**Hand-over after the visit to the trail and estate dealers**

They want a tow-behind rough cut trail mower with its own engine. Their customers keep trails, fence lines and neglected pasture with an ATV or a lawn tractor. Neither has a power take-off, and finishing mowers break on stumps.

What they need:

- Volume: 800 a year.
- Growth: tall grass, brush and saplings up to 60 mm, at up to 7 km/h, over hidden stumps and stones.
- Cut: at least 1 m wide per pass. Height adjustable from 100 mm or less to 170 mm or more, by one person without tools or lifting, with no more than 60 N at the hand.
- Reach: directly behind the vehicle, or to either side, at least 500 mm beyond the wheels of a vehicle 1.2 m wide.
- Hitch: a 2 in (50.8 mm) ball, 350 to 550 mm above the ground. Allow a peak pull of 3,000 N in every working position.
- Size and mass: no wider than 1.4 m, for their trailers, and under 400 kg, the towing limit of the smaller ATVs.
- Control: the driver starts and stops the blades from the seat. They must be at rest within 15 s.
- Safety: blades screened on every side against thrown stones.
- Fuel: an hour and a half of hard work per fill.
- Conditions: left outdoors, wet, dusty, hosed down.

Price: about 2,900 euros at the dealer, which leaves us roughly 1,700 euros direct cost, engine included.

The maker is a sheet and tube fabrication shop with a small machine shop. There is no money for press dies for large panels, and only two welders, so parts that can be bolted on after painting help them.

# The design

**What the brief turns into**

The hard cases are a stump at full blade speed, the 3,000 N pull with the mower fully offset, and one person raising a machine that I estimate at 323 kg. Half that weight is 1,585 N per side.

**1. One large rotor, geared down**

- One rotor sweeps 1,118 mm. Two rotors of half the size would need a second spindle, two more bearings and a longer belt run, which all add cost.
- Mounting the rotor on the crankshaft loses outright: at 3,600 rpm its tips would run at π × 1.118 × 60 = 211 m/s, and every stump would strike the engine's shaft.
- A B-section belt runs from a 128 mm to a 305 mm pulley. On the pitch line that is 296.6 / 119.6 = 2.48, so the spindle turns at 1,450 rpm and the tips at 85 m/s.
- At 7 km/h two blades pass 48 times a second, so each takes a 40 mm bite. The ground edge is 143 mm long.
- The engine is a bought 603 cc, 10.8 kW vertical-shaft unit, about 10 kW per metre of cut.

**2. Blades that give way**

A rigid bar would pass a stump's full shock to the spindle. Two 8 mm blades of hardened 42CrMo4 swing on hardened bushes instead. A blade of about 1.6 kg at 0.39 m radius pulls outward with 1.6 × 152² × 0.39 = 14 kN, which holds it straight until it hits something. Each bush is 12.5 mm long over 11 mm of disc and blade, so 1.5 mm of float keeps the blade free when its M20 bolt is tight. A dished disc below the 12 mm carrier bar rides over stumps. The shaft nut lies inside the dish, reached through a 70 mm hole.

**3. Four wheels, ahead of and behind the deck**

- With two wheels and the nose carried on the ball, the 200 mm range of ball heights would move the cut at the spindle by about 47 mm. Four wheels and a freely pitching drawbar remove that.
- Wheels beside the deck would add two 188 mm forks to 1,160 mm: 1,536 mm, over the limit. In line with the deck's ends, they keep the machine at 1,213 mm.
- The front wheels are casters, so the mower follows the vehicle. The rear ones are fixed and resist the sideways swing of an offset pull.

**4. One screw per side for height**

- Pins at each wheel would mean lifting about 790 N per corner.
- An M16 x 2 screw moves a bar through 80 mm. The bar rocks the front and rear arms of that side together. The arms' ratio of about 515 / 360 puts 2,270 N on the screw; I use 2,300 N.
- With friction of 0.15, thread and thrust seat need 7.2 Nm, or 44 N on the 166 mm crank. A single crank for both sides would need 88 N, so there are two.
- The price is 40 turns a side over the full range. Folded over, the crank hangs between the bracket's walls and locks the setting.

**5. A drawbar with two upright hinges**

A single straight drawbar, 1,557 mm from swivel to ball, would need 28° for the same offset. The coupler would come to the ball already turned by that much and lose turning room on one side. Here the rear tube swings to five positions up to 50°, and the front tube turns back parallel to travel. The hinges are 957 mm apart, so the offset is 957 × sin 50° = 733 mm.

- Full pull gives 3,000 × 0.733 = 2,200 Nm at the swivel. The locking pin, 100 mm out, takes 22 kN: 194 MPa in 12 mm of hardened 42CrMo4.
- The 50 x 50 x 4 rear tube, in S355, sees 223 MPa just ahead of its pivot hole. A 3 mm wall would see 272 MPa there; by the section moduli, 272 × 7.8 / 9.5 = 223 MPa.
- The pull enters a 6 mm engine mount with two ribs, and passes along two channel rails, 128 mm high, to the deck.

**6. A deck without press tools**

A pressed shell needs the dies we cannot buy. The deck is flat 3 mm S355, laser cut, with 4 mm sides welded on. An 8 mm plate doubles it under the spindle, and two channels carry the rails' load out to the wheel brackets.

**7. Screening, and letting growth in**

Steel sides reach 7.5 mm below the blades' edges. Behind, a steel baffle stops 27.5 mm above them so that stubs pass, but 101.5 mm above them at two outlets for the cuttings, each 380 mm wide. Rubber hangs to 26.5 mm below them. In front, the rubber ends 57.5 mm above the edges, so that upright growth is pressed down less. That leaves a gap for stones towards the driver. Before release, closely hung chains must replace this rubber, far enough under the deck to clear the turning casters, from one steel side to the other and down past the edges; they add weight, and trials must show that they stop stones and still let tall growth in. Their line has to be worked out first: the blades sweep to 9 mm behind the steel sides' front ends, and chains hung between those ends would swing into them. The sides must therefore reach further forward, and still clear the casters.

**8. Stopping from the seat**

A bought electric clutch with a brake drives the belt. Its switch sits on a console with a 3.2 m harness, which parks on the right rail. The circuit lets the engine start only with the blades off.

**Making it**

- Sheet parts: laser cut, bent where needed, powder coated. At 800 a year this needs no dies, but holes must stay clear of bends.
- Arms: one 50 mm square tube stock, bent to a 150 mm radius. The drawbar's front tube uses the same stock, its rear tube the one with a 4 mm wall; both are sawn and drilled.
- Spindle housing: sand cast ductile iron, with draft, and stock on the machined faces.
- Shaft, hubs, screws, sleeves: turned. Shaft seats are ground.
- Pulley halves and stump disc: spun from round blanks.
- Tank: rotationally moulded HDPE, with round corners and an even wall.
- Skirts: cut on a steel-rule die.
- Bought: engine, clutch, belt, idler, bearings, wheels, coupler, battery, switches, fasteners.

**Assembly**

1. Weld and coat the deck, arms, forks, carrier and hitch parts.
2. Bolt the skirts, the spindle and the idler to the deck.
3. Fit the rails, pulley, and carrier with blades.
4. Build engine, clutch and battery on the mount; bolt it to the rails; lay the belt and hook the idler spring.
5. Add belt cover with tank, then guards and console.
6. Bolt on the height adjusters; fit arms, casters and wheels.
7. Fit swivel, drawbar and coupler.

**Check against the brief**

The model does not yet have the chains and the longer steel sides needed before release: it still has the rubber in front.

- Width of cut, 1 m: met, 1,118 mm.
- Height, 100 to 170 mm: met, 77.5 to 187.5 mm at rest. At speed the blades straighten and run an estimated 8 to 16 mm higher, so the lowest cut is about 94 mm.
- Hand force, 60 N: met by calculation, 44 N.
- Reach, 500 mm: met. 733 + 559 − 600 = 692 mm, either side.
- Ball and its height: met; the coupler fits 50.8 mm and the drawbar reaches from the ground upwards.
- Pull, 3,000 N: to be tested. The rear tube has 1.6 against yield at full offset, but only ahead of its pivot hole. The hole cuts both walls that carry most of the bending; that section, its weld and their fatigue must be worked out before release. A 3 mm wall would have only 1.3; the 4 mm wall costs about 1.3 kg more and a second tube stock.
- Overall width, 1.4 m: met with the casters trailing, 1,213 mm, or 1,357 mm with both cranks swung out.
- Mass, 400 kg: met on an estimated 323 kg, though over my own budget of 290 kg.
- Saplings of 60 mm, hidden stumps and 7 km/h: to be tested.
- Blades at rest in 15 s: to be tested; I expect about 10 s.
- Control from the seat: to be tested. The harness leaves only about 1 m beyond the ball; the way to the driver's hand must be measured on the dealers' vehicles, and harness and throttle cable lengthened to suit.
- Screening: missed at the front, as described; sides and rear to be tested with stones.
- Fuel, 1.5 h: to be tested. About 9.5 L at an estimated 5 L/h gives 1.9 h.
- Left outdoors and hosed down: to be tested. The spindle bearings and the switches are sealed.
- Price: not costed; the parts and hours have yet to be added up against 1,700 euros. The die-free deck, shared tube stock, single spindle and bought drive parts serve it.
- Volume, 800 a year with two welders: not shown; it needs the welding time per machine.

Other trade-offs: one B belt carries all the power and bends backwards over an 83 mm idler. This stays open: 10.8 kW at 22.5 m/s is a net pull of 480 N, well above the handbook rating of a classical B belt on a 120 mm pulley. The belt's maker must rate the aramid belt for it, or the drive needs more belts, larger pulleys or both. The caster stems are 25 mm, so 700 N sideways at the tread already gives 322 Nm and 211 MPa. Their S355 yields below 1,200 N, so the side load from stumps and ruts has to be determined and the stems thickened if it comes near that. The clutch can be reached only by lifting the engine mount.

design.py (build123d, millimetres) builds the pieces and their assembly, and ends with product, the parts list, where each made piece names the folder of its shop programs. Its other words: bodies: what moves as one, the first standing still; joins: how the copies of a body hold; joints: a tree, each at 0 in the pose drawn; stops: copies that meet at the end of a range; loops: pins that close a linkage; couples: gears, screws, belts and cables; rolls: how it runs on the floor; springs: their two ends; cables: drawn only; order: each copy with the way it comes from, and how far; show: about six seconds of the product at work; along: threaded on before the wire is fixed; bends: pressed aside as the other moves; yearly: how many are made in a year; spec: the ratings, loads, sizes and flows of such a product. Part 1 of 3:

FILE: design.py
"""Tow-behind rough cut trail mower, 44 in. The drawbar points to -y; +x is the mower's left side."""
import math
from itertools import groupby

from build123d import *


UP, DOWN, LEFT, RIGHT, FRONT, BACK = (0, 0, 1), (0, 0, -1), (1, 0, 0), (-1, 0, 0), (0, -1, 0), (0, 1, 0)
SIDES = (1, -1)  # left, right
ON, UNDER = (Align.CENTER, Align.CENTER, Align.MIN), (Align.CENTER, Align.CENTER, Align.MAX)
CLEAR = {6: 6.6, 8: 9, 10: 11, 12: 13.5, 20: 20.5, 24: 24.5}  # clearance holes by bolt size
NUT_HOLE = {6: 8, 8: 10.5}  # for the collar of a DIN 929 weld nut
SHEET, PANEL, PLATE, HEAVY, THICK = 2, 3, 4, 6, 10  # steel thicknesses
PLAY = 0.5  # beside a pivot or a swinging piece

# Deck
DECK_Z, SKID_Z, DECK_X = 220, 70, 580  # top face, lower edge, half width
SIDE_FRONT, SIDE_REAR, SIDE_TAIL = -408, 545, 637
DECK_TAIL = (130, 770)
NOSE_X, NOSE_Y, SWEEP = 216, -675, 30  # the front is straight to NOSE_X, then swept back
CORNER_Y = NOSE_Y + (DECK_X - NOSE_X) * math.tan(math.radians(SWEEP))
BRACE_BOLTS, BRACE_TOP_BOLT = [(-352, -24), (-377, -74), (-352, -124)], (360, -365)  # (y, z) and (x, y)
SUPPORT_T, RIB, RIB_AT = 8, (320, 40), (190, -540)  # spindle plate, and the ribs under the hitch's nose
SKIRT_W, SKIRT_H, SKIRT_T, SKIRT_R, SKIRT_TOP, SKIRT_PITCH, SKIRT_EDGE = 424, 164, 5, 3, 79, 178, 18
BAFFLE_Z, OUTLET = 105, (380, 74)  # the rear baffle's lower edge; the cuttings leave under it and by two outlets that are open below
REAR_SKIRT_W, TAIL_SKIRT_W = 484, 272  # rubber hangs below that edge from side to side
CROSS_BRACE, CROSS_BRACE_Y = (1130, 50, 35), (-250, 460)  # length, width, depth

# Rails, engine mount and belt cover
RAIL_X, RAIL_H, RAIL_FLANGE, RAIL_FRONT, RAIL_REAR, BOLT_X = 245, 128, 45, -615, 565, 220
RAIL_BOLTS, SUPPORT_BOLTS = (-560, -300, 520), (20, 300)
MOUNT_BOLTS, COVER_BOLTS = (-595, -440, -270, 0), (123, 289, 455)  # the mount's rear two also hold the side guards
RAIL_TOP = DECK_Z + RAIL_H
MOUNT_Z, MOUNT_REAR, COVER_TAIL = RAIL_TOP + HEAVY, 40, (140, 637)

# Drive
ENGINE_Y, ENGINE_BOLTS, SPINDLE_Y, BELT_Z = -223, 180, 160, 297
CRANKSHAFT_D, CRANKSHAFT_KEY, CLUTCH_END = 25.4, 6.35, 84  # 1 in engine shaft with 1/4 in key
BELT_W, BELT_H, BELT_PITCH, GROOVE = 17, 11, 4.2, 19  # B-section belt as it lies in a 38 degree groove by ISO 4183; GROOVE is half the angle
CLUTCH_D, PULLEY_D, PULLEY_BEND, IDLER_D = 128, 305, 6, 83
CLUTCH_STOP, LEAD_HOLE = (100, 20, 45), (-150, -285)  # the stop's distance ahead of the crankshaft, width and depth
IDLER_PIVOT, IDLER_AT, IDLER_END, IDLER_Z, IDLER_W = (-180, 230), (107, -330), (456, -278), 272, 40
IDLER_SLOT, IDLER_SWING = (-34, 120, 16), (-3, 9)  # y, length, height; it takes a belt from 12 mm short to 57 mm long
IDLER_TUBE, IDLER_SLEEVE = (25, 16.5, 64), (16, 12.5, 65)  # outside, bore, length
SPRING_D, SPRING_WIRE, SPRING_COILS, SPRING_L, HOOK, TAB_Y = 28, 3.2, 30, 198, 22, 295  # the eyebolt can draw it 60 further
SPRING_FREE = (SPRING_COILS + 1) * SPRING_WIRE  # both lengths are over the coils, without the hooks
SPRING_AT = Vector(IDLER_PIVOT[0] + IDLER_END[0], IDLER_PIVOT[1] + IDLER_END[1], IDLER_Z + HEAVY / 2)

# Spindle and blades
BEARING_D, BEARING_BORE, BEARING_W, INNER_RING_D = 72, 30, 19, 44.6  # 6306-2RS C3
BEARING_SEAT = BEARING_D - 0.01  # K7
HOUSING_Z, HOUSING_L, HOUSING_D, HOUSING_BORE = 165, 105, 90, 65
FLANGE_D, FLANGE_T, FLANGE_Z, FLANGE_BOLTS, FLANGE_ROOT = 175, 12, DECK_Z - HOUSING_Z, 100, 2
CAST_STOCK, CAST_DRAFT, CAST_R, BOSS_FOOT = 2.5, 2, 5, 108
HUB_D, HUB_L, HUB_NOSE, HUB_BODY, HUB_SPIGOT = 65, 38, (44, 4), 25, 50
SHAFT_COLLAR, SHAFT_END, SHAFT_SEAT = 38, 73, 36  # the last two beyond each bearing
KEY_W, KEY_H, KEY_L, KEY_DEPTH, KEY_AT = 8, 7, 25, 4, 19  # DIN 6885 A
HUB_KEYWAY = BEARING_BORE / 2 - KEY_DEPTH + KEY_H + 0.3
CUT_D, BLADE_R, BLADE_W, BLADE_T, BLADE_DROP, BLADE_BEVEL = 1118, 250, 76, 8, 38, 40
BLADE_STEP, BLADE_BEND, BLADE_EDGE, BAR_W, BAR_END, CARRIER_T = (50, 120), 24, 165, 120, 42, 12
DISH, DISH_BEND, DISH_HOLE = [(110, 0), (180, 35), (300, 35), (320, 47)], 12, 70  # the stump disc's floor, brim and rim: radius, height
BLADE_FLOAT, BUSH_RELIEF = 1.5, 3  # the end float that keeps a blade of thick plate free to swing; the width of the round groove at the flange's root
BLADE_BUSH = (20.5, 32, PANEL + BLADE_FLOAT + BLADE_T, 52, 8)  # bore, outside, length over the flange, flange, its thickness
BUSH_SINK = 1.5  # x 45 degrees; clears the fillet under the M20 bolt's head, 22.4 across at most by DIN 931
CARRIER_Z = HOUSING_Z - HUB_BODY - CARRIER_T  # underside of the bar
BLADE_Z = CARRIER_Z - BLADE_BUSH[2]  # underside of the blade's root

# Wheels and arms
WHEEL_D, WHEEL_W, RIM_D, TRACK, TREAD_BLOCKS = 406, 165, 203, 500, 40  # 16 x 6.50-8; TRACK is half the track
TUBE, TUBE_WALL, TUBE_R, ARM_BEND = 50, 3, 6, 150
CRANK_Y, PIVOT_SPAN, PIVOT_Z, ARM_TILT, ARM_TAIL = 40, 360, 322, 7.5, 260
CASTER_ARM, REAR_ARM = [(125, 0), (225, 30), (248, -1)], [(100, 0), (260, 22.5), (132, -7.5)]  # each leg's length and slope
PIVOT_TUBE, PIVOT_SLEEVE = (35, 28.5, 71), (28, 20.5, 72)  # outside, bore, length; the bolt clamps the sleeve, the greased tube turns on it
HEAD_D, HEAD_L, STEM_D, STEM_L, STEM_PLAIN = 45, 75, 25, 135, 76
CASTER_BUSH, SCREW_BUSH = (25, 32, 20, 39, 3.5), (16, 22, 16, 28, 3)  # bore, outside, length, flange, its thickness
FORK_W, FORK_L, FORK_SHOULDER, FORK_EYE, FORK_R, TRAIL, REAR_SEAT = 176, 90, 22, 27, 8, (85, 120), 45  # the casters trail 108 at the lowest cut, 63 at the highest
LEVER_H, LEVER_ROOT, LEVER_TIP, TRUNNION, PLUG_WELD, DOUBLER = 38, 200, 380, 20, 14, (110, 76)

# Height adjusters
BRACKET_W, BRACKET_TOP, SEAT_H = 72, 178, 36  # inside width; heights over the deck
BRACKET_EDGE = [(473 + 20, 8), (473 + 20, 36), (420, 110), (368, 142), (215, 142), (146, BRACKET_TOP)]  # rear half, from the screw
BRACKET_BOLTS, BRACKET_BOLT_Z, BRACKET_FRONT = (-426, -224, 60, 266, 473), 22, -446
LIFT, SCREW_D, SCREW_PITCH, SCREW_L, SCREW_HEAD = 80, 16, 2, 164, (25, 39)
BAR_D, BAR_BODY, BAR_L, POINTER_HOLE, SCALE_TICKS = 30, 31, 66, 20, 5  # pivot bar
POINTER_SLEEVE = (12, 8.4, 8)  # outside, bore, length
BAR_Z = PIVOT_Z - PIVOT_SPAN * math.tan(math.radians(ARM_TILT))
SCREW_Z = DECK_Z + BRACKET_TOP + SCREW_BUSH[4]
CRANK_D, CRANK_R, CRANK_UP, CRANK_BEND, CRANK_AT, CRANK_TAIL, CRANK_TURN, KNOB = 8, 166, 61, 14, 29, 6, (68, 25), (25, 28, 29)
CRANK_PIN, CRANK_HOLE, CRANK_SLOT, CRANK_POCKET = (3, 24), 3.2, CRANK_D + 0.2, (16, 4)  # the crank's hinge pin, its hole and slot, and the room under its tail

# Guards
GUARD_H, GUARD_FOOT, GUARD_LIP, GUARD_SLOPE = 281, 42, 25, 50
GUARD_REAR = [(30, 0), (30, 71), (-52, 146), (-88, GUARD_H)]
GUARD_Y, GUARD_CREASE, GUARD_CORNER_Y = -638, (78, 190), -558  # foot of the slope; its half width below and above
GUARD_BOLTS, CAP_BOLT = [(-513, 31), (-440, 143), (-366, 257)], (-318, 257)  # (y, z)
VENT_W, VENT_PITCH, VENT_ROWS, VENT_Z = 6, 27, 6, 71
PANEL_Z, PANEL_X, THUMBSCREW_AT = (32, 275), 228, (205, 262)  # over the engine mount; the upper screws are (x, z)
WINDOW_SPAN, LOWER_THUMBSCREW, HAND_HOLE, CREASE_SLOT = (90, 340), 66, (84, 26, 322), (94, 4, 224)  # up the slope
OIL_WINDOW, OIL_WINDOW_AT, DRAIN_AT, GROMMET_AT = (110, 110), (-178, 65), (-108, 20, 26), (-330, 36)  # in the right guard, and on the sump
SLOPE = Plane((0, GUARD_Y, 0), x_dir=LEFT, z_dir=Vector(UP).rotate(Axis.X, GUARD_SLOPE))
SLOPE_L = GUARD_H / math.sin(math.radians(GUARD_SLOPE))
SHROUD_D = 310

# Tank, battery and console
TANK, TANK_AT, TANK_R, TANK_WALL = (345, 172, 190), (-3, 443), 30, 4
PAD, PAD_SEAT, TANK_PLAY = (25, 130, 10), 6.5, 3  # sponge strips under tank and battery, free and squeezed
NECK_AT, NECK_D, NECK_H, NECK_R, OUTLET_AT, OUTLET_D, FUEL_BORE = (48, 25), 42, 26, 3, (125, -12), 14, 4
NECK_PITCH, NECK_THREAD, NECK_TURNS, NECK_THREAD_Z, GASKET = 6, 47, 2, 10, (2, 0.4)  # moulded cap thread; the gasket's thickness and squeeze
TANK_BRACKET, FLUTE_X, FLUTE_R = (50, 20, 120), -60, 6  # a channel on the guard stands in a flute in the tank's back
TANK_GUARD_X, TANK_SHOULDER, TANK_FOOT, FILLER_CORNER = (-240, 100), 17, 30, (5, -20)  # the guard is cut away behind and beside this corner
TANK_BOLTS = [(x, TANK_AT[1] + s * (TANK[1] / 2 + 18)) for x in (-170, -15) for s in SIDES]
BATTERY, BATTERY_Y, STRAP_W, STRAP_BOLT, SOLENOID_AT, SOLENOID_BOLT, FUSE_AT = (197, 132, 156), -426, 25, 120, (-168, -480), 32, (-168, -415)  # the largest U1 case
CONSOLE, CONSOLE_AT, CONSOLE_BOLT, SWITCH_Y, SWITCH_D, THROTTLE_D, GROMMET_D = (130, 64, 55), (60, 72), 83, 42, 22, 10, 20  # parked on the right rail
THROTTLE_AT, THROTTLE_EAR = (50, 30), 32  # in an ear on the console's front leg, so that its cable runs straight along the rail

# Hitch
HITCH_Y, HITCH_Z, INDEX_R, INDEX = -810, 405, 100, (-50, -25, 0, 25, 50)
HITCH_WALL, HITCH_REAR = [(55, -862), (200, -712), (200, -580)], -642
SWIVEL_W, SWIVEL_FRONT, SWIVEL_REAR, STUD_D, STUD_H, STUD_R = 96, -74, 140, 16, 12, 135
SWING, SWIVEL_TUBE = INDEX[-1] + 2, (35, 25, HITCH_Z - HEAVY - MOUNT_Z)
SWIVEL_Z = HITCH_Z + 1 + THICK  # top of its base, over a shim
SWIVEL_SLEEVE = (32, 24.5, THICK + 2 * PLAY)  # outside, bore, length; the bolt clamps the sleeve, and the base stays free on it
DRAWBAR_Y, DRAWBAR_Z, DRAWBAR_TAIL, DRAWBAR_WALL, DROOP = -829, 514, 70, 4, 25  # the wall is the rear tube's
REST_AT, GUIDE_Z, PIN_D, PIN_L, PIN_ARM, PIN_BEND, PIN_LIFT = 50, 490, 12, 127, 90, 18, 24  # fully lifted, the pin's tip stays 5 deep in the swivel's base
CHEEK_H, PARK_AT, PARK_NOTCH = 16, 26, (20, 2)  # the cheek's edge over the pin's handle; the notch's place ahead of the pin, width and depth
CUP_D, CUP_BORE, CUP_FLOOR, CUP_L, CUP_PIN = 25, 20, 20, GUIDE_Z - SWIVEL_Z - PIN_LIFT, (4, 24)  # on the main pin
PIN_SPRING_D, PIN_SPRING_WIRE, PIN_SPRING_COILS, PIN_SPRING_FREE, PIN_SPRING_L = 18, 1.4, 11, 70, GUIDE_Z - SWIVEL_Z - CUP_FLOOR
FAN_Y, FAN_R, FAN_NOSE, FAN_HOLES, FAN_T, FAN_TAIL, FAN_ROOM, FAN_PIN_D = -1767, 85, 90, 62, 5, 30, 45, 10
FAN_SLEEVE = (*PIVOT_SLEEVE[:2], TUBE + SHEET)
FRONT_TUBE_L, COUPLER_BOLTS, U_BOLT_Y = 443, (25, 85), -1434
BALL_D, COUPLER_NOSE = 50.8, 157  # 2 in tow ball


def seat(at, axis=UP):
    return Plane(at, z_dir=axis).location


def both_sides(*half):
    """Points of the +x half, then their mirror images."""
    return [*half, *[(-x, y) for x, y in reversed(half)]]


def strip(corners, t, r=None):
    """Section of bent sheet, from the corners of its middle line; the inside radius is r, or the thickness."""
    with BuildSketch() as section:
        with BuildLine():
            FilletPolyline(*corners, radius=(r or t) + t / 2)
        trace(line_width=t)
    return section.sketch


def holes(d, spots, plane=Plane.XY, depth=None):
    """Holes square to a plane, in the part that is being built."""
    with Locations(*[plane.location * Pos(spot) for spot in spots]):
        Hole(d / 2, depth)


def corners(legs):
    """Corners of an arm's middle line; its pivot is the origin."""
    points = [Vector(-ARM_TAIL, 0), Vector(0, 0)]
    for length, slope in legs:
        points.append(points[-1] + Vector(length, 0).rotate(Axis.Z, slope))
    return [points[0], *points[2:]]


def arm_end(legs, front):
    """The frame at an arm's outer end: z square to the last leg, y toward the mower's rear."""
    along = Vector(1, 0).rotate(Axis.Z, legs[-1][1])
    return Plane(corners(legs)[-1], x_dir=(0, 0, -front), z_dir=along.rotate(Axis.Z, 90)).location


def arm_pivot(side, front):
    """The frame of an arm: x outward along it, y up."""
    return Plane((side * TRACK, CRANK_Y - front * PIVOT_SPAN, PIVOT_Z), x_dir=(0, -front, 0), z_dir=(-front, 0, 0)).location * Rot(0, 0, ARM_TILT)


def axle(crown, trail):
    """Where the axle lies in a fork, (y, z), when the wheel stands on the floor."""
    fork = Plane(crown)
    return trail, (WHEEL_D / 2 - fork.origin.Z - trail * fork.y_dir.Z) / fork.z_dir.Z


CASTER_ARMS, REAR_ARMS = [arm_pivot(s, 1) for s in SIDES], [arm_pivot(s, -1) for s in SIDES]
HEADS = [arm * arm_end(CASTER_ARM, 1) * Pos(0, 0, -HEAD_L / 2) for arm in CASTER_ARMS]
CASTERS = [head * Pos(0, 0, -CASTER_BUSH[4]) for head in HEADS]
REAR_FORKS = [arm * arm_end(REAR_ARM, -1) * Pos(0, -REAR_SEAT, -TUBE / 2) for arm in REAR_ARMS]
CASTER_AXLE, REAR_AXLE = axle(CASTERS[0], TRAIL[0]), axle(REAR_FORKS[0], TRAIL[1])
WHEELS = [fork * Pos(0, *at) * Rot(0, 90 * s, 0) for forks, at in ((CASTERS, CASTER_AXLE), (REAR_FORKS, REAR_AXLE)) for fork, s in zip(forks, SIDES)]


# ---- Deck

def make_deck():
    with BuildPart() as deck:
        with BuildSketch():
            Polygon(*both_sides((NOSE_X, NOSE_Y), (DECK_X, CORNER_Y), (DECK_X, SIDE_REAR), DECK_TAIL), align=None)
        extrude(amount=-PANEL)
        spindle_holes(RAIL_BOLTS + SUPPORT_BOLTS)
        holes(CLEAR[8], both_sides(BRACE_TOP_BOLT))
    return deck.part


def spindle_holes(rail_bolts):
    holes(HOUSING_D + 2 * FLANGE_ROOT + PLAY, [(0, SPINDLE_Y)])
    holes(CLEAR[12], [p.position + (0, SPINDLE_Y) for p in GridLocations(FLANGE_BOLTS, FLANGE_BOLTS, 2, 2)] + [IDLER_PIVOT])
    holes(CLEAR[10], both_sides(*[(BOLT_X, y) for y in rail_bolts]))


def make_support_plate():  # doubles the deck under the spindle
    with BuildPart() as plate:
        with BuildSketch():
            with Locations((0, SPINDLE_Y)):
                RectangleRounded(2 * RAIL_X, SUPPORT_BOLTS[1] - SUPPORT_BOLTS[0] + 80, 20)
        extrude(amount=-SUPPORT_T)
        spindle_holes(SUPPORT_BOLTS)
    return plate.part


def make_deck_side():
    low = SKID_Z - DECK_Z
    with BuildPart() as side:
        with BuildSketch(Plane.YZ) as shape:
            Polygon((SIDE_FRONT, -PANEL), (SIDE_FRONT, low), (SIDE_TAIL, low), (SIDE_REAR, -PANEL), align=None)
            fillet(shape.vertices().group_by(Axis.Y)[0].sort_by(Axis.X)[0], 35)
        extrude(amount=PLATE / 2, both=True)
        holes(CLEAR[8], BRACE_BOLTS, Plane.YZ)
    return side.part


def make_corner_brace(side):  # ties the side's front end to the deck
    x, z = DECK_X - 1.5 * PLATE, -PANEL - PLATE / 2
    with BuildPart() as brace:
        with BuildSketch(Plane.XZ.offset(-SIDE_FRONT - 12)):
            add(strip([(side * (BRACE_TOP_BOLT[0] - 25), z), (side * x, z), (side * x, -140)], PLATE))
        extrude(amount=-64)
        holes(CLEAR[8], BRACE_BOLTS, Plane.YZ.offset(side * x))
        holes(CLEAR[8], [(side * BRACE_TOP_BOLT[0], BRACE_TOP_BOLT[1])])
    return brace.part


SKIRTS = [Pos(s * NOSE_X, NOSE_Y, SKIRT_TOP - SKIRT_EDGE) * Rot(0, 0, s * SWEEP) * Pos(s * (SKIRT_W / 2 + 4), 0) * Rot(90, 0, 0) for s in (1, 0, -1)]
FLANK = Vector(DECK_X, SIDE_REAR) - DECK_TAIL  # the deck's slanted rear edge
FLANK_TURN = FLANK.get_angle(Vector(LEFT))
REAR_SKIRTS = [Pos(s * DECK_TAIL[0], DECK_TAIL[1], -PANEL - 2 - SKIRT_EDGE) * Rot(0, 0, -s * FLANK_TURN) * Pos(s * FLANK.length / 2, 0) * Rot(90, 180, 0) for s in SIDES]
TAIL_SKIRT = Pos(0, DECK_TAIL[1], REAR_SKIRTS[0].position.Z) * Rot(90, 180, 0)
SKIRT_HOLES, TAIL_HOLES = [(k * SKIRT_PITCH, 0) for k in (-1, 0, 1)], both_sides((SKIRT_PITCH / 2, 0))
BAFFLE_HOLES = [skirt * Pos(p) for skirt in REAR_SKIRTS for p in SKIRT_HOLES] + [TAIL_SKIRT * Pos(p) for p in TAIL_HOLES]


def make_skirt_rail():
    inset = PLATE / 2
    corner = Vector(NOSE_X - inset * math.tan(math.radians(SWEEP / 2)), NOSE_Y + inset)
    end = corner + Vector(SKIRT_W - 6, 0).rotate(Axis.Z, SWEEP)
    with BuildPart() as rail:
        with BuildSketch():
            add(strip(both_sides((end.X, end.Y), (corner.X, corner.Y)), PLATE))
        extrude(amount=SKIRT_TOP)
        for skirt in SKIRTS:
            holes(CLEAR[6], SKIRT_HOLES, Plane(skirt), 2 * PLATE)
    return rail.part


def make_rear_baffle():  # carries the rear skirts, and ends above the blades' tips and the stump disc's floor
    inset, turn = PANEL / 2, math.radians(FLANK_TURN)
    corner = Vector(DECK_TAIL) - Vector(inset * math.tan(turn / 2), inset)
    end = corner + FLANK.normalized() * (DECK_X - PLATE - corner.X - inset * math.sin(turn)) / math.cos(turn)
    with BuildPart() as baffle:
        with BuildSketch(Plane.XY.offset(-PANEL)):
            add(strip(both_sides((end.X, end.Y), (corner.X, corner.Y)), PANEL))
        extrude(amount=BAFFLE_Z - DECK_Z + PANEL)
        with Locations(*BAFFLE_HOLES):
            Hole(CLEAR[6] / 2, 2 * PANEL)
        for skirt in REAR_SKIRTS:
            with BuildSketch(Plane(skirt)):
                with Locations((0, BAFFLE_Z - DECK_Z - skirt.position.Z)):
                    RectangleRounded(OUTLET[0], 2 * OUTLET[1], 15)
            extrude(amount=-2 * PANEL, mode=Mode.SUBTRACT)
    return baffle.part


def make_cross_brace():  # carries the rails' load out to the wheel brackets
    length, width, depth = CROSS_BRACE
    with BuildPart() as brace:
        with BuildSketch(Plane.YZ):
            add(strip(both_sides(((width - PANEL) / 2, 0), ((width - PANEL) / 2, PANEL / 2 - depth)), PANEL))
        extrude(amount=length / 2, both=True)
    return brace.part


def make_skirt(width=SKIRT_W, spots=SKIRT_HOLES):
    with BuildPart() as skirt:
        with BuildSketch():
            with Locations((0, SKIRT_EDGE - SKIRT_H / 2)):
                RectangleRounded(width, SKIRT_H, SKIRT_R)
        extrude(amount=SKIRT_T)
        holes(CLEAR[6], spots)
    return skirt.part


def make_front_wall():  # keeps hands from the clutch
    with BuildPart() as wall:
        with BuildSketch(Plane.XZ):
            Rectangle(2 * RAIL_X, RAIL_H - 1, align=(Align.CENTER, Align.MIN))
            with Locations(*both_sides((RIB_AT[0], RAIL_H))):
                RectangleRounded(HEAVY + 12, 2 * RIB[1] + 4, 3, mode=Mode.SUBTRACT)
        extrude(amount=PANEL)
    return wall.part


def make_rear_wall():  # closes the belt's room behind
    with BuildPart() as wall:
        with BuildSketch():
            add(strip(both_sides((RAIL_X - 6, RAIL_REAR + 3), (COVER_TAIL[0] - 1, COVER_TAIL[1] - 3)), PANEL))
        extrude(amount=RAIL_H - 1)
    return wall.part

def make_rail(side):
    web, lip, t = side * (RAIL_X - PLATE / 2), side * (RAIL_X - RAIL_FLANGE), PLATE / 2
    with BuildPart() as rail:
        with BuildSketch(Plane.XZ.offset(-RAIL_FRONT)):
            add(strip([(lip, t), (web, t), (web, RAIL_H - t), (lip, RAIL_H - t)], PLATE))
        extrude(amount=RAIL_FRONT - RAIL_REAR)
        holes(CLEAR[10], [(side * BOLT_X, y) for y in RAIL_BOLTS + SUPPORT_BOLTS], depth=2 * PLATE)
        holes(NUT_HOLE[8], [(side * BOLT_X, y) for y in MOUNT_BOLTS + COVER_BOLTS], Plane.XY.offset(RAIL_H), 2 * PLATE)
        if side > 0:  # the idler arm comes out here
            with BuildSketch(Plane.YZ):
                with Locations((IDLER_SLOT[0], SPRING_AT.Z - DECK_Z)):
                    RectangleRounded(*IDLER_SLOT[1:], 2)
            extrude(amount=RAIL_X, mode=Mode.SUBTRACT)
        else:
            holes(NUT_HOLE[6], [(CONSOLE_AT[0] + s * CONSOLE_BOLT, CONSOLE_AT[1]) for s in SIDES], Plane.YZ)
    return rail.part


def make_spring_tab():  # the eyebolt sets the belt's tension in it
    with BuildPart() as tab:
        with BuildSketch(Plane.XZ) as shape:
            with Locations((RAIL_X - SPRING_AT.X, 0)):
                Rectangle(SPRING_AT.X - RAIL_X + 19, 40, align=(Align.MIN, Align.CENTER))
            fillet(shape.vertices().group_by(Axis.X)[-1], 12)
        extrude(amount=HEAVY)
        holes(CLEAR[10], [(0, 0)], Plane.XZ)
    return tab.part


def make_belt_cover():
    with BuildPart() as cover:
        with BuildSketch() as shape:
            Polygon(*both_sides((RAIL_X, MOUNT_REAR + 1), (RAIL_X, RAIL_REAR + 3), COVER_TAIL), align=None)
            fillet(shape.vertices(), 6)
        extrude(amount=PANEL)
        holes(CLEAR[8], both_sides(*[(BOLT_X, y) for y in COVER_BOLTS]) + TANK_BOLTS)
    return cover.part


# ---- Engine mount, with the hitch's nose

def hitch_outline(rear):
    """The nose's plates stand a little proud of its wall."""
    (x0, y0), (x1, y1), _ = HITCH_WALL
    return [(x0 + 4, y0 - 9), (x1 + 9, y1 - 4), (x1 + 9, rear)]


SOLENOID_BOLTS = [(SOLENOID_AT[0], SOLENOID_AT[1] + s * SOLENOID_BOLT) for s in SIDES]
STRAP_BOLTS = both_sides((STRAP_BOLT, BATTERY_Y))


def make_engine_mount():
    with BuildPart() as mount:
        with BuildSketch() as shape:
            Polygon(*both_sides(*hitch_outline(0)[:2], (RAIL_X, RAIL_FRONT), (RAIL_X, MOUNT_REAR)), align=None)
            fillet(shape.vertices(), 6)
        extrude(amount=-HEAVY)
        holes(90, [(0, ENGINE_Y)])
        holes(CLEAR[10], [p.position + (0, ENGINE_Y) for p in GridLocations(ENGINE_BOLTS, ENGINE_BOLTS, 2, 2)])
        holes(CLEAR[8], both_sides(*[(BOLT_X, y) for y in MOUNT_BOLTS]))
        holes(NUT_HOLE[8], STRAP_BOLTS)
        holes(NUT_HOLE[6], SOLENOID_BOLTS + [FUSE_AT])
        holes(CLEAR[24], [(0, HITCH_Y)])
        holes(GROMMET_D, [LEAD_HOLE])
    return mount.part


def make_mount_rib():  # carries the drawbar's pull back between the rails
    with BuildPart() as rib:
        Box(HEAVY, *RIB, align=UNDER)
        chamfer(rib.edges().filter_by(Axis.X).group_by(Axis.Z)[0], RIB[1] - 10)
    return rib.part


def make_clutch_stop():
    with BuildPart() as stop:
        Box(HEAVY, *CLUTCH_STOP[1:], align=UNDER)
    return stop.part


def make_nose_wall():
    with BuildPart() as wall:
        with BuildSketch():
            add(strip(both_sides(*HITCH_WALL[::-1]), PLATE))
        extrude(amount=HITCH_Z - HEAVY - MOUNT_Z)
    return wall.part


def make_index_plate():
    with BuildPart() as plate:
        with BuildSketch() as shape:
            Polygon(*both_sides(*hitch_outline(HITCH_REAR)), align=None)
            fillet(shape.vertices(), 6)
        extrude(amount=-HEAVY)
        holes(CLEAR[24], [(0, HITCH_Y)])
        holes(PIN_D + PLAY, [Vector(0, INDEX_R).rotate(Axis.Z, a) + (0, HITCH_Y) for a in INDEX])
    return plate.part


def make_stop_stud():  # ends the hitch's swing
    with BuildPart() as stud:
        Cylinder(STUD_D / 2, STUD_H, align=ON)
    return stud.part


# ---- Guards

def crease(s):
    """Half width of the front guard's sloping face, s up the slope."""
    return GUARD_CREASE[0] + (GUARD_CREASE[1] - GUARD_CREASE[0]) * s / SLOPE_L


def guard_corner(z, x=RAIL_X - SHEET):
    """y on the front guard's cheek, z over the engine mount; without x, at its outer bend."""
    s = z / GUARD_H * SLOPE_L
    return SLOPE.from_local_coords((0, s)).Y + (x - crease(s)) * (GUARD_CORNER_Y - GUARD_Y) / (RAIL_X - SHEET - crease(0))


def on_crease(side, s):
    return SLOPE.from_local_coords((side * crease(s), s))


def on_cheek(side, x, z):
    """The frame at a point of the front guard's cheek."""
    at = Vector(side * x, guard_corner(z, x), z)
    return seat(at, (at - on_crease(side, 0)).cross(on_crease(side, SLOPE_L) - on_crease(side, 0)) * side)


THUMBSCREWS = [*[on_cheek(s, *THUMBSCREW_AT) for s in SIDES], SLOPE.location * Pos(0, LOWER_THUMBSCREW)]


def front_skin(heights, x, flanges=(0, 0)):
    """The outside of the front guard between two heights and out to x: the slope, two cheeks and their flanges."""
    points = []
    for z, flange in zip(heights, flanges):
        half = [tuple(on_crease(1, z / GUARD_H * SLOPE_L))[:2], (x, guard_corner(z, x)), *[(x, guard_corner(z, x) + flange)] * bool(flange)]
        points += [(*p, z) for p in both_sides(*half)]
    with BuildPart() as block:
        ConvexPolyhedron(points)
        back = max(block.faces(), key=lambda f: f.normal_at().Y)
        fillet([e for e in block.edges() if e.bounding_box().size.Z > 1 and e not in back.edges()], 2 * SHEET)
    return Shell(block.faces().filter_by(lambda f: abs(f.normal_at().Z) < 0.99 and f.normal_at().Y < 0.5))


def make_front_guard():
    with BuildPart() as guard:
        add(Solid.thicken(front_skin((8, GUARD_H - 6), RAIL_X - SHEET, (60, 44)), -SHEET))
        with BuildSketch(SLOPE) as window:  # passes the battery, and the fingers behind the hand hole
            Polygon(*both_sides(*[(crease(s) - 16, s) for s in WINDOW_SPAN]), align=None)
            fillet(window.vertices(), 12)
        extrude(amount=-SHEET, mode=Mode.SUBTRACT)
        with Locations(*THUMBSCREWS):
            Hole(NUT_HOLE[6] / 2, 2 * SHEET)
        holes(NUT_HOLE[8], GUARD_BOLTS, Plane.YZ)
    return guard.part


def make_battery_panel():
    length, width, s = CREASE_SLOT
    slots = [Plane(on_crease(side, s), x_dir=on_crease(side, s) - on_crease(side, 0), z_dir=SLOPE.z_dir) * Box(length, width, 4 * width) for side in SIDES]
    with BuildPart() as panel:
        add(Solid.thicken(front_skin(PANEL_Z, PANEL_X).cut(*slots), SHEET))
        with BuildSketch(SLOPE):
            with Locations((0, HAND_HOLE[2])):
                RectangleRounded(*HAND_HOLE[:2], 5)
        extrude(amount=SHEET, mode=Mode.SUBTRACT)
        with Locations(*THUMBSCREWS):
            Hole(CLEAR[6] / 2, 2 * SHEET)
    return panel.part


def make_side_guard(side):
    x, t = RAIL_X - SHEET / 2, SHEET / 2
    front = [(guard_corner(GUARD_H) + 4, GUARD_H), (guard_corner(GUARD_H) + 4, GUARD_H - 8), (guard_corner(8) + 6, 8), (guard_corner(8) + 6, 0)]
    rear = [*GUARD_REAR[:-1], (GUARD_REAR[-1][0], GUARD_H - 8), GUARD_REAR[-1]]
    with BuildPart() as guard:
        with BuildSketch(Plane.XZ):
            add(strip([(side * (x - GUARD_FOOT), t), (side * x, t), (side * x, GUARD_H - t), (side * (x - GUARD_LIP), GUARD_H - t)], SHEET))
        extrude(amount=GUARD_Y, both=True)
        with BuildSketch(Plane.YZ):
            Polygon(*front, *rear, align=None)
            for z in range(VENT_Z, VENT_Z + VENT_ROWS * VENT_PITCH, VENT_PITCH):
                start, end = guard_corner(z) + 62, -75 - max(z - 130, 0) / 2
                pitch, beside_window = (end - start) / 2 + 6, side < 0 and z < OIL_WINDOW_AT[1] + OIL_WINDOW[1] / 2 + VENT_W
                with Locations(*[((start + end + s * pitch) / 2, z) for s in ((-1,) if beside_window else SIDES)]):
                    SlotOverall(pitch - 12, VENT_W, mode=Mode.SUBTRACT)
            if side < 0:  # for the oil filter and the drain
                with Locations(OIL_WINDOW_AT):
                    RectangleRounded(*OIL_WINDOW, 15, mode=Mode.SUBTRACT)
        extrude(amount=RAIL_X, both=True, mode=Mode.INTERSECT)
        holes(CLEAR[8], GUARD_BOLTS, Plane.YZ)
        holes(NUT_HOLE[8], [CAP_BOLT], Plane.YZ)
        holes(CLEAR[8], [(side * BOLT_X, y) for y in MOUNT_BOLTS[2:]], depth=2 * SHEET)
        for y, z in zip(MOUNT_BOLTS[1:3], (0, GUARD_H - SHEET)):  # the foot clears one of the mount's bolts, the lip a socket on the next
            with BuildSketch(Plane.XY.offset(z)):
                with Locations((side * (BOLT_X - 15), y)):
                    SlotCenterToCenter(30, 24)
            extrude(amount=SHEET, mode=Mode.SUBTRACT)
        if side < 0:
            holes(GROMMET_D, [GROMMET_AT], Plane.YZ)
    return guard.part


def make_guard_cover():
    x, z, rear = RAIL_X + SHEET / 2, GUARD_H + SHEET / 2, CAP_BOLT[0] + 24
    nose, corner = SLOPE.from_local_coords((0, SLOPE_L)).Y - 6, guard_corner(GUARD_H) - 6
    with BuildPart() as cover:
        with BuildSketch(Plane.XZ.offset(-rear)):
            add(strip(both_sides((x, z - 42), (x, z)), SHEET))
        extrude(amount=rear - nose)
        with BuildSketch():
            Polygon(*both_sides((GUARD_CREASE[1], nose), (x - 8, corner), (x + 8, corner), (x + 8, rear)), align=None)
            with Locations((0, ENGINE_Y)):
                Circle(SHROUD_D / 2 + 5, mode=Mode.SUBTRACT)
        extrude(amount=2 * z, mode=Mode.INTERSECT)
        holes(CLEAR[8], [GUARD_BOLTS[-1], CAP_BOLT], Plane.YZ)
    return cover.part


# ---- Tank, battery and console

def neck_thread(play=0, more_turns=0):
    """The neck's thread, z from the tank's top; with play, the room for it in the cap."""
    z, r, crest = NECK_THREAD_Z - more_turns * NECK_PITCH, NECK_D / 2 - 0.5, NECK_THREAD / 2 + play
    with BuildPart() as turn:
        with BuildLine():
            Helix(NECK_PITCH, NECK_PITCH * (NECK_TURNS + more_turns), r, center=(0, 0, z))
        with BuildSketch(Plane.XZ):
            Polygon((r, z - 2 - play), (crest, z - 0.8 - play), (crest, z + 0.8 + play), (r, z + 2 + play), align=None)
        sweep(is_frenet=True)
    return turn.part


def tank_body(inset=0):
    """The tank as it leaves the mould, or the room inside it."""
    with BuildPart() as body:
        with Locations((0, 0, inset)):
            Box(*[size - 2 * inset for size in TANK], align=ON)
        fillet(body.edges(), TANK_R - inset)
        with BuildSketch():
            with Locations((FLUTE_X, TANK[1] / 2)):
                RectangleRounded(TANK_BRACKET[0] + TANK_PLAY + 2 * inset, 2 * (TANK_BRACKET[1] + inset), FLUTE_R + inset)
        extrude(amount=TANK[2], mode=Mode.SUBTRACT)
        fillet(body.edges(Select.NEW), FLUTE_R - inset)
        with Locations((*NECK_AT, TANK[2] / 2)):
            Cylinder(NECK_D / 2 - inset, TANK[2] / 2 + NECK_H - inset, align=ON)
        fillet(body.edges(Select.NEW), NECK_R + inset)
        if not inset:
            with Locations((*NECK_AT, TANK[2])):
                add(neck_thread())
    return body.part


def make_tank():
    with BuildPart() as tank:
        add(tank_body())
        add(tank_body(TANK_WALL), mode=Mode.SUBTRACT)
        holes(NECK_D - 2 * TANK_WALL, [NECK_AT], Plane.XY.offset(TANK[2] + NECK_H), 2 * TANK_WALL)
        holes(OUTLET_D, [OUTLET_AT], Plane.XY.offset(TANK[2]), NECK_H)
    return tank.part


def make_tank_bracket():  # keeps the tank from sliding sideways
    width, depth, height = TANK_BRACKET
    with BuildPart() as bracket:
        with BuildSketch():
            add(strip(both_sides(((width - SHEET) / 2, 0), ((width - SHEET) / 2, SHEET / 2 - depth)), SHEET))
        extrude(amount=height / 2, both=True)
    return bracket.part


def make_tank_guard():
    y, z, t = (TANK[1] + TANK_PLAY + SHEET) / 2, PAD_SEAT + TANK[2] + SHEET / 2, SHEET / 2
    with BuildPart() as guard:
        with BuildSketch(Plane.YZ.offset(TANK_GUARD_X[0])):
            add(strip(both_sides((y + TANK_FOOT, t), (y, t), (y, z - TANK_SHOULDER), (y - TANK_SHOULDER, z)), SHEET))
        extrude(amount=TANK_GUARD_X[1] - TANK_GUARD_X[0])
        with BuildSketch():
            with Locations(FILLER_CORNER):
                RectangleRounded(*TANK[:2], 20, align=Align.MIN)
        extrude(amount=2 * z, mode=Mode.SUBTRACT)
        holes(CLEAR[8], [(x, y - TANK_AT[1]) for x, y in TANK_BOLTS])
    return guard.part


def make_battery_tray():
    y = (BATTERY[1] + SHEET) / 2 + PLAY
    with BuildPart() as tray:
        with BuildSketch(Plane.YZ):
            add(strip(both_sides((y, 25), (y, SHEET / 2)), SHEET))
        extrude(amount=80, both=True)
    return tray.part


def hat(width, height, foot):
    """Middle line of a strap that stands on two feet over something of this size."""
    x, t = (width + SHEET) / 2, SHEET / 2
    return both_sides((foot, t), (x, t), (x, height + t))


STRAP = hat(BATTERY[0] + 2 * PLAY, SHEET + PAD_SEAT + BATTERY[2], STRAP_BOLT + 14)


def make_battery_strap():
    with BuildPart() as strap:
        with BuildSketch(Plane.XZ):
            add(strip(STRAP, SHEET))
        extrude(amount=STRAP_W / 2, both=True)
        holes(CLEAR[8], both_sides((STRAP_BOLT, 0)))
    return strap.part


def make_console():
    with BuildPart() as console:
        with BuildSketch(Plane.XZ):
            add(strip(hat(CONSOLE[0], CONSOLE[2], CONSOLE_BOLT + 14), SHEET))
        extrude(amount=CONSOLE[1] / 2, both=True)
        with BuildSketch(Plane.YZ.offset(CONSOLE[0] / 2)):
            SlotCenterPoint((CONSOLE[1] / 2, THROTTLE_AT[1]), THROTTLE_AT, THROTTLE_EAR)
        extrude(amount=SHEET)
        holes(CLEAR[6], both_sides((CONSOLE_BOLT, 0)))
        holes(SWITCH_D, both_sides((SWITCH_Y, 0)))
        holes(THROTTLE_D, [THROTTLE_AT], Plane.YZ)
    return console.part


# ---- Spindle, blades and idler

def turned(*profile):
    """A round piece from its half section, (radius, z)."""
    with BuildPart() as piece:
        with BuildSketch(Plane.XZ):
            Polygon(*profile, align=None)
        revolve(axis=Axis.Z)
    return piece.part


def make_ring(outside, bore, length):
    with BuildPart() as ring:
        Cylinder(outside / 2, length, align=ON)
        Hole(bore / 2)
    return ring.part


def make_spindle_housing():  # cast in one with its flange, which is turned square to the seats; the upper boss stays as cast
    r, land, cast = HOUSING_D / 2, FLANGE_Z + FLANGE_T, FLANGE_Z + FLANGE_T + CAST_STOCK
    lower_root, upper_root = (r, FLANGE_Z), (r + (HOUSING_L - cast) * math.tan(math.radians(CAST_DRAFT)), cast)
    with BuildPart() as housing:
        with BuildSketch(Plane.XZ) as half:
            Polygon((0, 0), (r, 0), lower_root, (FLANGE_D / 2, FLANGE_Z), (FLANGE_D / 2, land), (BOSS_FOOT / 2, land), (BOSS_FOOT / 2, cast), upper_root, (r, HOUSING_L), (0, HOUSING_L), align=None)
            fillet(half.vertices().sort_by_distance(lower_root)[0], FLANGE_ROOT)
            fillet(half.vertices().sort_by_distance(upper_root)[0], CAST_R)
        revolve(axis=Axis.Z)
        Hole(HOUSING_BORE / 2)
        holes(BEARING_SEAT, [(0, 0, HOUSING_L)], depth=BEARING_W)
        holes(BEARING_SEAT, [(0, 0)], depth=BEARING_W + PLAY)  # deeper, so that the shaft's collar alone spaces the bearings
        with GridLocations(FLANGE_BOLTS, FLANGE_BOLTS, 2, 2):
            Hole(CLEAR[12] / 2)
    return housing.part


SHAFT_STEPS = [(SHAFT_COLLAR, -BEARING_W), (BEARING_BORE + 0.01, 0), (BEARING_BORE - 0.04, SHAFT_SEAT), (24, SHAFT_END)]  # diameter, end beyond the bearing
KEYS = [Pos(BEARING_BORE / 2 - KEY_DEPTH, 0, s * (HOUSING_L / 2 + KEY_AT)) * Rot(0, 90, 0) for s in SIDES]


def make_spindle_shaft():
    with BuildPart() as shaft:
        for d, end in SHAFT_STEPS:
            Cylinder(d / 2, HOUSING_L + 2 * end)
        chamfer([shaft.edges().sort_by(Axis.Z)[k] for k in (0, -1)], 2)
        with BuildSketch(*[Plane(key) for key in KEYS]):
            SlotOverall(KEY_L, KEY_W)
        extrude(amount=KEY_H, mode=Mode.SUBTRACT)
    return shaft.part


def make_hub():  # one carries the pulley, one the blade carrier
    with BuildPart() as hub:
        Cylinder(HUB_NOSE[0] / 2, HUB_NOSE[1], align=ON)
        with Locations((0, 0, HUB_NOSE[1])):
            Cylinder(HUB_D / 2, HUB_BODY - HUB_NOSE[1], align=ON)
            Cylinder(HUB_SPIGOT / 2, HUB_L - HUB_NOSE[1], align=ON)
        Hole(BEARING_BORE / 2)
        with Locations((HUB_KEYWAY, 0, 0)):
            Box(KEY_H, KEY_W, HUB_L, align=(Align.MAX, Align.CENTER, Align.MIN), mode=Mode.SUBTRACT)
    return hub.part


PULLEY_ROOT = PULLEY_D / 2 - BELT_W / 2 / math.tan(math.radians(GROOVE))  # where the groove's flanks meet
PULLEY_FLANK = PULLEY_D / 2 - PULLEY_ROOT + 3


def make_pulley_half():
    rim = Vector(PULLEY_FLANK, 0).rotate(Axis.Z, GROOVE)
    root = PULLEY_ROOT - SHEET / 2 * math.tan(math.radians(GROOVE / 2))
    with BuildPart() as half:
        with BuildSketch(Plane.XZ):
            add(strip([(HUB_SPIGOT / 2 + 0.1, SHEET / 2), (root, SHEET / 2), (root + rim.X, SHEET / 2 + rim.Y)], SHEET, PULLEY_BEND))
        revolve(axis=Axis.Z)
    return half.part


def make_carrier_bar():
    with BuildPart() as bar:
        with BuildSketch():
            SlotOverall(2 * (BLADE_R + BAR_END), BAR_W)
        extrude(amount=CARRIER_T)
        Hole(HUB_SPIGOT / 2 + 0.2)
        holes(CLEAR[20], both_sides((BLADE_R, 0)))
    return bar.part


DISH_LINE = [(r, z + PANEL / 2) for r, z in [(DISH_HOLE / 2, 0), *DISH]]


def make_stump_disc():  # a dish that rides over stumps: the shaft's end lies in it, and a folded blade passes under it
    with BuildPart() as disc:
        with BuildSketch(Plane.XZ):
            add(strip(DISH_LINE, PANEL, DISH_BEND))
        revolve(axis=Axis.Z)
        holes(BLADE_BUSH[1] + PLAY, both_sides((BLADE_R, 0)))
    return disc.part


def make_blade_bush():  # the bolt clamps it to the carrier bar with 120 kN, and the blade swings on it
    bore, outside, length, flange, t = BLADE_BUSH
    with BuildPart() as bush:
        with BuildSketch(Plane.XZ):
            Polygon((bore / 2, BUSH_SINK - t), (bore / 2 + BUSH_SINK, -t), (flange / 2, -t), (flange / 2, 0), (outside / 2, 0), (outside / 2, length), (bore / 2, length), align=None)
            with Locations((outside / 2, BUSH_RELIEF / 2)):
                Circle(BUSH_RELIEF / 2, mode=Mode.SUBTRACT)
        revolve(axis=Axis.Z)
    return bush.part


BLADE_L = round(math.sqrt((CUT_D / 2) ** 2 - (BLADE_W / 2) ** 2)) - BLADE_R


def make_blade_blank():
    t, w = BLADE_T / 2, BLADE_W / 2
    with BuildPart() as blank:
        with BuildSketch(Plane.XZ):
            add(strip([(-w, t), (BLADE_STEP[0], t), (BLADE_STEP[1], t - BLADE_DROP), (BLADE_L, t - BLADE_DROP)], BLADE_T, BLADE_BEND))
        extrude(amount=w, both=True)
        fillet(blank.edges().filter_by(Axis.Z).group_by(Axis.X)[0], 25)
        Hole((BLADE_BUSH[1] + PLAY) / 2)
    return blank.part


def make_blade():
    w = BLADE_W / 2
    with BuildPart() as blade:
        add(make_blade_blank())
        with BuildSketch(Plane.YZ.offset(BLADE_EDGE)):
            Polygon((-w, -BLADE_DROP), (-w + BLADE_T / math.tan(math.radians(BLADE_BEVEL)), BLADE_T - BLADE_DROP), (-w, BLADE_T - BLADE_DROP), align=None)
        extrude(amount=BLADE_L, mode=Mode.SUBTRACT)
    return blade.part

def make_idler_arm():
    with BuildPart() as arm:
        with BuildSketch():
            for start, end in (((0, 0), IDLER_AT), (IDLER_AT, IDLER_END)):
                SlotCenterPoint((Vector(start) + Vector(end)) / 2, end, IDLER_W)
        extrude(amount=HEAVY)
        Hole(IDLER_TUBE[0] / 2 + 0.2)
        holes(CLEAR[10], [IDLER_AT])
        holes(8, [IDLER_END])
    return arm.part


# ---- Arms, forks and height adjusters

def tube_section(wall=TUBE_WALL):
    with BuildSketch() as section:
        RectangleRounded(TUBE, TUBE, TUBE_R)
        RectangleRounded(TUBE - 2 * wall, TUBE - 2 * wall, TUBE_R - wall, mode=Mode.SUBTRACT)
    return section.sketch


def make_arm(legs):
    with BuildPart() as arm:
        with BuildLine():
            FilletPolyline(*corners(legs), radius=ARM_BEND)
        with BuildSketch(Plane.YZ.offset(-ARM_TAIL)):
            add(tube_section())
        sweep()
        holes(PIVOT_TUBE[0], [(0, 0)])
    return arm.part


def make_caster_arm():
    with BuildPart() as arm:
        add(make_arm(CASTER_ARM))
        holes(HEAD_D, [(0, 0)], Plane(arm_end(CASTER_ARM, 1)), TUBE)  # coped to the head tube
        holes(PLUG_WELD, [(-LEVER_ROOT - PLUG_WELD, 0)])  # for welding the levers inside
    return arm.part


def make_rear_arm():
    return make_arm(REAR_ARM)


def make_lever():  # its fork rides on the pivot bar
    with BuildPart() as lever:
        with BuildSketch() as shape:
            with Locations((-LEVER_TIP, 0)):
                Rectangle(LEVER_TIP - LEVER_ROOT, LEVER_H, align=(Align.MIN, Align.CENTER))
            fillet(shape.vertices(), 4)
            with Locations((-LEVER_TIP, 0)):
                SlotCenterToCenter(2 * (LEVER_TIP - PIVOT_SPAN + 1), TRUNNION + 0.4, mode=Mode.SUBTRACT)
        extrude(amount=HEAVY / 2, both=True)
    return lever.part


def make_fork(axle_at):
    x, t, knee = (FORK_W + HEAVY) / 2, HEAVY / 2, -FORK_SHOULDER - 25
    with BuildPart() as fork:
        with BuildSketch(Plane.XZ):
            add(strip(both_sides((x, axle_at[1] - 2 * FORK_EYE), (x, -t - FORK_SHOULDER), (x - FORK_SHOULDER, -t)), HEAVY, FORK_R))
        extrude(amount=WHEEL_D / 2, both=True)
        with BuildSketch(Plane.YZ):
            Rectangle(FORK_L, -knee, align=(Align.CENTER, Align.MAX))
            with Locations(axle_at):
                Circle(FORK_EYE)
            across = (Vector(axle_at) - Vector(0, knee)).normalized().rotate(Axis.Z, 90) * FORK_EYE
            Polygon((-FORK_L / 2, knee), Vector(axle_at) - across, Vector(axle_at) + across, (FORK_L / 2, knee), align=None)
        extrude(amount=FORK_W, both=True, mode=Mode.INTERSECT)
        holes(CLEAR[20], [axle_at], Plane.YZ)
    return fork.part


def make_caster_fork():
    with BuildPart() as fork:
        add(make_fork(CASTER_AXLE))
        Hole(STEM_D / 2 + 0.15)
    return fork.part


def make_rear_fork():
    return make_fork(REAR_AXLE)


def make_fork_doubler():  # under each fork's crown
    with BuildPart() as doubler:
        with BuildSketch():
            RectangleRounded(*DOUBLER, 10)
        extrude(amount=-THICK)
        Hole(STEM_D / 2 + 0.15)
    return doubler.part


STEM = [(STEM_D / 2 - 0.03, -HEAVY - THICK - 8), (STEM_D / 2 - 0.03, STEM_PLAIN), (12, STEM_PLAIN), (12, STEM_L - 2), (10, STEM_L)]


def make_stem():  # M24 at the top
    return turned((0, STEM[0][1]), *STEM, (0, STEM_L))


def make_bracket_seat():
    x = (BRACKET_W - PANEL) / 2
    with BuildPart() as channel:
        with BuildSketch(Plane.XZ.offset(-BRACKET_FRONT)):
            add(strip(both_sides((x, SEAT_H), (x, PANEL / 2)), PANEL))
        extrude(amount=BRACKET_FRONT - BRACKET_EDGE[0][0])
        holes(NUT_HOLE[8], [(y, BRACKET_BOLT_Z) for y in BRACKET_BOLTS], Plane.YZ)
    return channel.part


def make_bracket_wall():
    low = BAR_Z - DECK_Z
    with BuildPart() as wall:
        with BuildSketch(Plane.YZ) as shape:
            Polygon(*BRACKET_EDGE, *[(max(-y, BRACKET_FRONT), z) for y, z in BRACKET_EDGE[::-1]], align=None)
            fillet(shape.vertices(), 6)
            with Locations((0, low + LIFT / 2)):
                SlotCenterToCenter(LIFT + 2, CLEAR[12], rotation=90, mode=Mode.SUBTRACT)
            with Locations((20, low + LIFT / 2)), GridLocations(0, LIFT / (SCALE_TICKS - 1), 1, SCALE_TICKS):  # height scale
                SlotOverall(12, PLATE, mode=Mode.SUBTRACT)
        extrude(amount=PLATE / 2, both=True)
        holes(CLEAR[20], both_sides((PIVOT_SPAN, PIVOT_Z - DECK_Z)), Plane.YZ)
        holes(CLEAR[8], [(y, BRACKET_BOLT_Z) for y in BRACKET_BOLTS], Plane.YZ)
    return wall.part


def make_bracket_top():  # welded between the walls: one deep U can't be folded
    with BuildPart() as top:
        Box(BRACKET_W, 2 * BRACKET_EDGE[-1][0] - 6, THICK, align=UNDER)
        Hole(SCREW_BUSH[1] / 2)
    return top.part


SCREW = [(SCREW_D / 2 - 1.5, -SCREW_L), (SCREW_D / 2, 1.5 - SCREW_L), (SCREW_D / 2, -15), (SCREW_D / 2 - 0.03, -15), (SCREW_D / 2 - 0.03, 0),
         (SCREW_HEAD[0] / 2, 0), (SCREW_HEAD[0] / 2, SCREW_HEAD[1] - 5), (SCREW_HEAD[0] / 2 - 5, SCREW_HEAD[1])]
SLOT_FLOOR = CRANK_AT - CRANK_D / 2  # the crank lies on it, both ways round


def make_height_screw():
    with BuildPart() as screw:
        add(turned((0, -SCREW_L), *SCREW, (0, SCREW_HEAD[1])))
        with Locations((0, 0, SLOT_FLOOR)):
            Box(2 * SCREW_HEAD[0], CRANK_SLOT, SCREW_HEAD[1], align=ON, mode=Mode.SUBTRACT)
        with BuildSketch(Plane.XY.offset(SLOT_FLOOR)):
            SlotOverall(CRANK_POCKET[0], CRANK_SLOT)
        extrude(amount=-CRANK_POCKET[1], mode=Mode.SUBTRACT)
        holes(CRANK_PIN[0], [(0, CRANK_AT)], Plane.XZ)
    return screw.part


def make_pivot_bar():
    with BuildPart() as bar:
        Cylinder(BAR_D / 2, BAR_BODY)
        Cylinder(TRUNNION / 2, BAR_L)
        holes(SCREW_D, [(0, 0)], Plane.YZ)
        holes(8, [(0, 0, BAR_L / 2)], depth=POINTER_HOLE)  # tapped for the pointer
    return bar.part


def bent_rod(d, r, *points):
    with BuildPart() as rod:
        with BuildLine() as path:
            FilletPolyline(*points, radius=r)
        with BuildSketch(Plane(points[0], z_dir=path.line % 0)):
            Circle(d / 2)
        sweep()
    return rod.part


CRANK, MAIN_PIN = [(-CRANK_TAIL, 0, 0), (CRANK_R, 0, 0), (CRANK_R, 0, CRANK_UP)], [(0, 0, -PIN_L), (0, 0, 0), (PIN_ARM, 0, 0)]


def make_crank():  # folded over, its knob hangs between the bracket's walls and locks the height
    with BuildPart() as crank:
        add(bent_rod(CRANK_D, CRANK_BEND, *CRANK))
        holes(CRANK_HOLE, [(0, 0)], Plane.XZ)
    return crank.part


# ---- Hitch

def make_swivel_base():
    with BuildPart() as base:
        with BuildSketch():
            with Locations((0, SWIVEL_FRONT)):
                RectangleRounded(SWIVEL_W, SWIVEL_REAR - SWIVEL_FRONT, 6, align=(Align.CENTER, Align.MIN))
        extrude(amount=-THICK)
        Hole((SWIVEL_SLEEVE[0] + PLAY) / 2)
        holes(PIN_D + PLAY, [(0, INDEX_R)])
    return base.part


def make_swivel_cheek():
    y, z = DRAWBAR_Y - HITCH_Y, DRAWBAR_Z - SWIVEL_Z
    with BuildPart() as cheek:
        with BuildSketch(Plane.YZ) as shape:
            Polygon((y - REST_AT, 0), (SWIVEL_REAR - 8, 0), (SWIVEL_REAR - 8, z + CHEEK_H), (INDEX_R - 49, z + CHEEK_H), (y + 30, z + 32), (y - REST_AT, z + 32), align=None)
            fillet(shape.vertices().group_by(Axis.Y)[-1], 25)
            with Locations((INDEX_R, z + 20)):  # the main pin's handle drops in here
                SlotCenterToCenter(40, PIN_D + 1, rotation=90, mode=Mode.SUBTRACT)
            with Locations((INDEX_R - PARK_AT, z + CHEEK_H)):  # and is parked here, with the pin's tip 2 above the index plate
                RectangleRounded(PARK_NOTCH[0], 2 * PARK_NOTCH[1], 1, mode=Mode.SUBTRACT)
        extrude(amount=HEAVY / 2, both=True)
        holes(CLEAR[20], [(y, z)], Plane.YZ)
    return cheek.part


def make_drawbar_rest():  # the drawbar meets it at DROOP, over a crest, and its tail when stood up
    droop = math.radians(DROOP)
    with BuildPart() as rest:
        Box(BRACKET_W, THICK, DRAWBAR_Z - SWIVEL_Z - (TUBE / 2 + REST_AT * math.sin(droop)) / math.cos(droop), align=(Align.CENTER, Align.MIN, Align.MIN))
    return rest.part


def make_pin_guide():
    with BuildPart() as guide:
        Box(BRACKET_W, 44, HEAVY, align=ON)
        Hole((PIN_D + PLAY) / 2)
    return guide.part


def make_main_pin():
    with BuildPart() as pin:
        add(bent_rod(PIN_D, PIN_BEND, *MAIN_PIN))
        holes(CUP_PIN[0], [(0, SWIVEL_Z + CUP_FLOOR / 2 - DRAWBAR_Z)], Plane.XZ)
    return pin.part


def make_spring_cup():  # seats the main pin's spring, and ends the pin's travel both ways
    with BuildPart() as cup:
        add(make_ring(CUP_D, PIN_D + 0.2, CUP_L))
        holes(CUP_BORE, [(0, 0, CUP_L)], depth=CUP_L - CUP_FLOOR)
        holes(CUP_PIN[0], [(0, CUP_FLOOR / 2)], Plane.XZ)
    return cup.part


REAR_TUBE_L = DRAWBAR_Y - FAN_Y
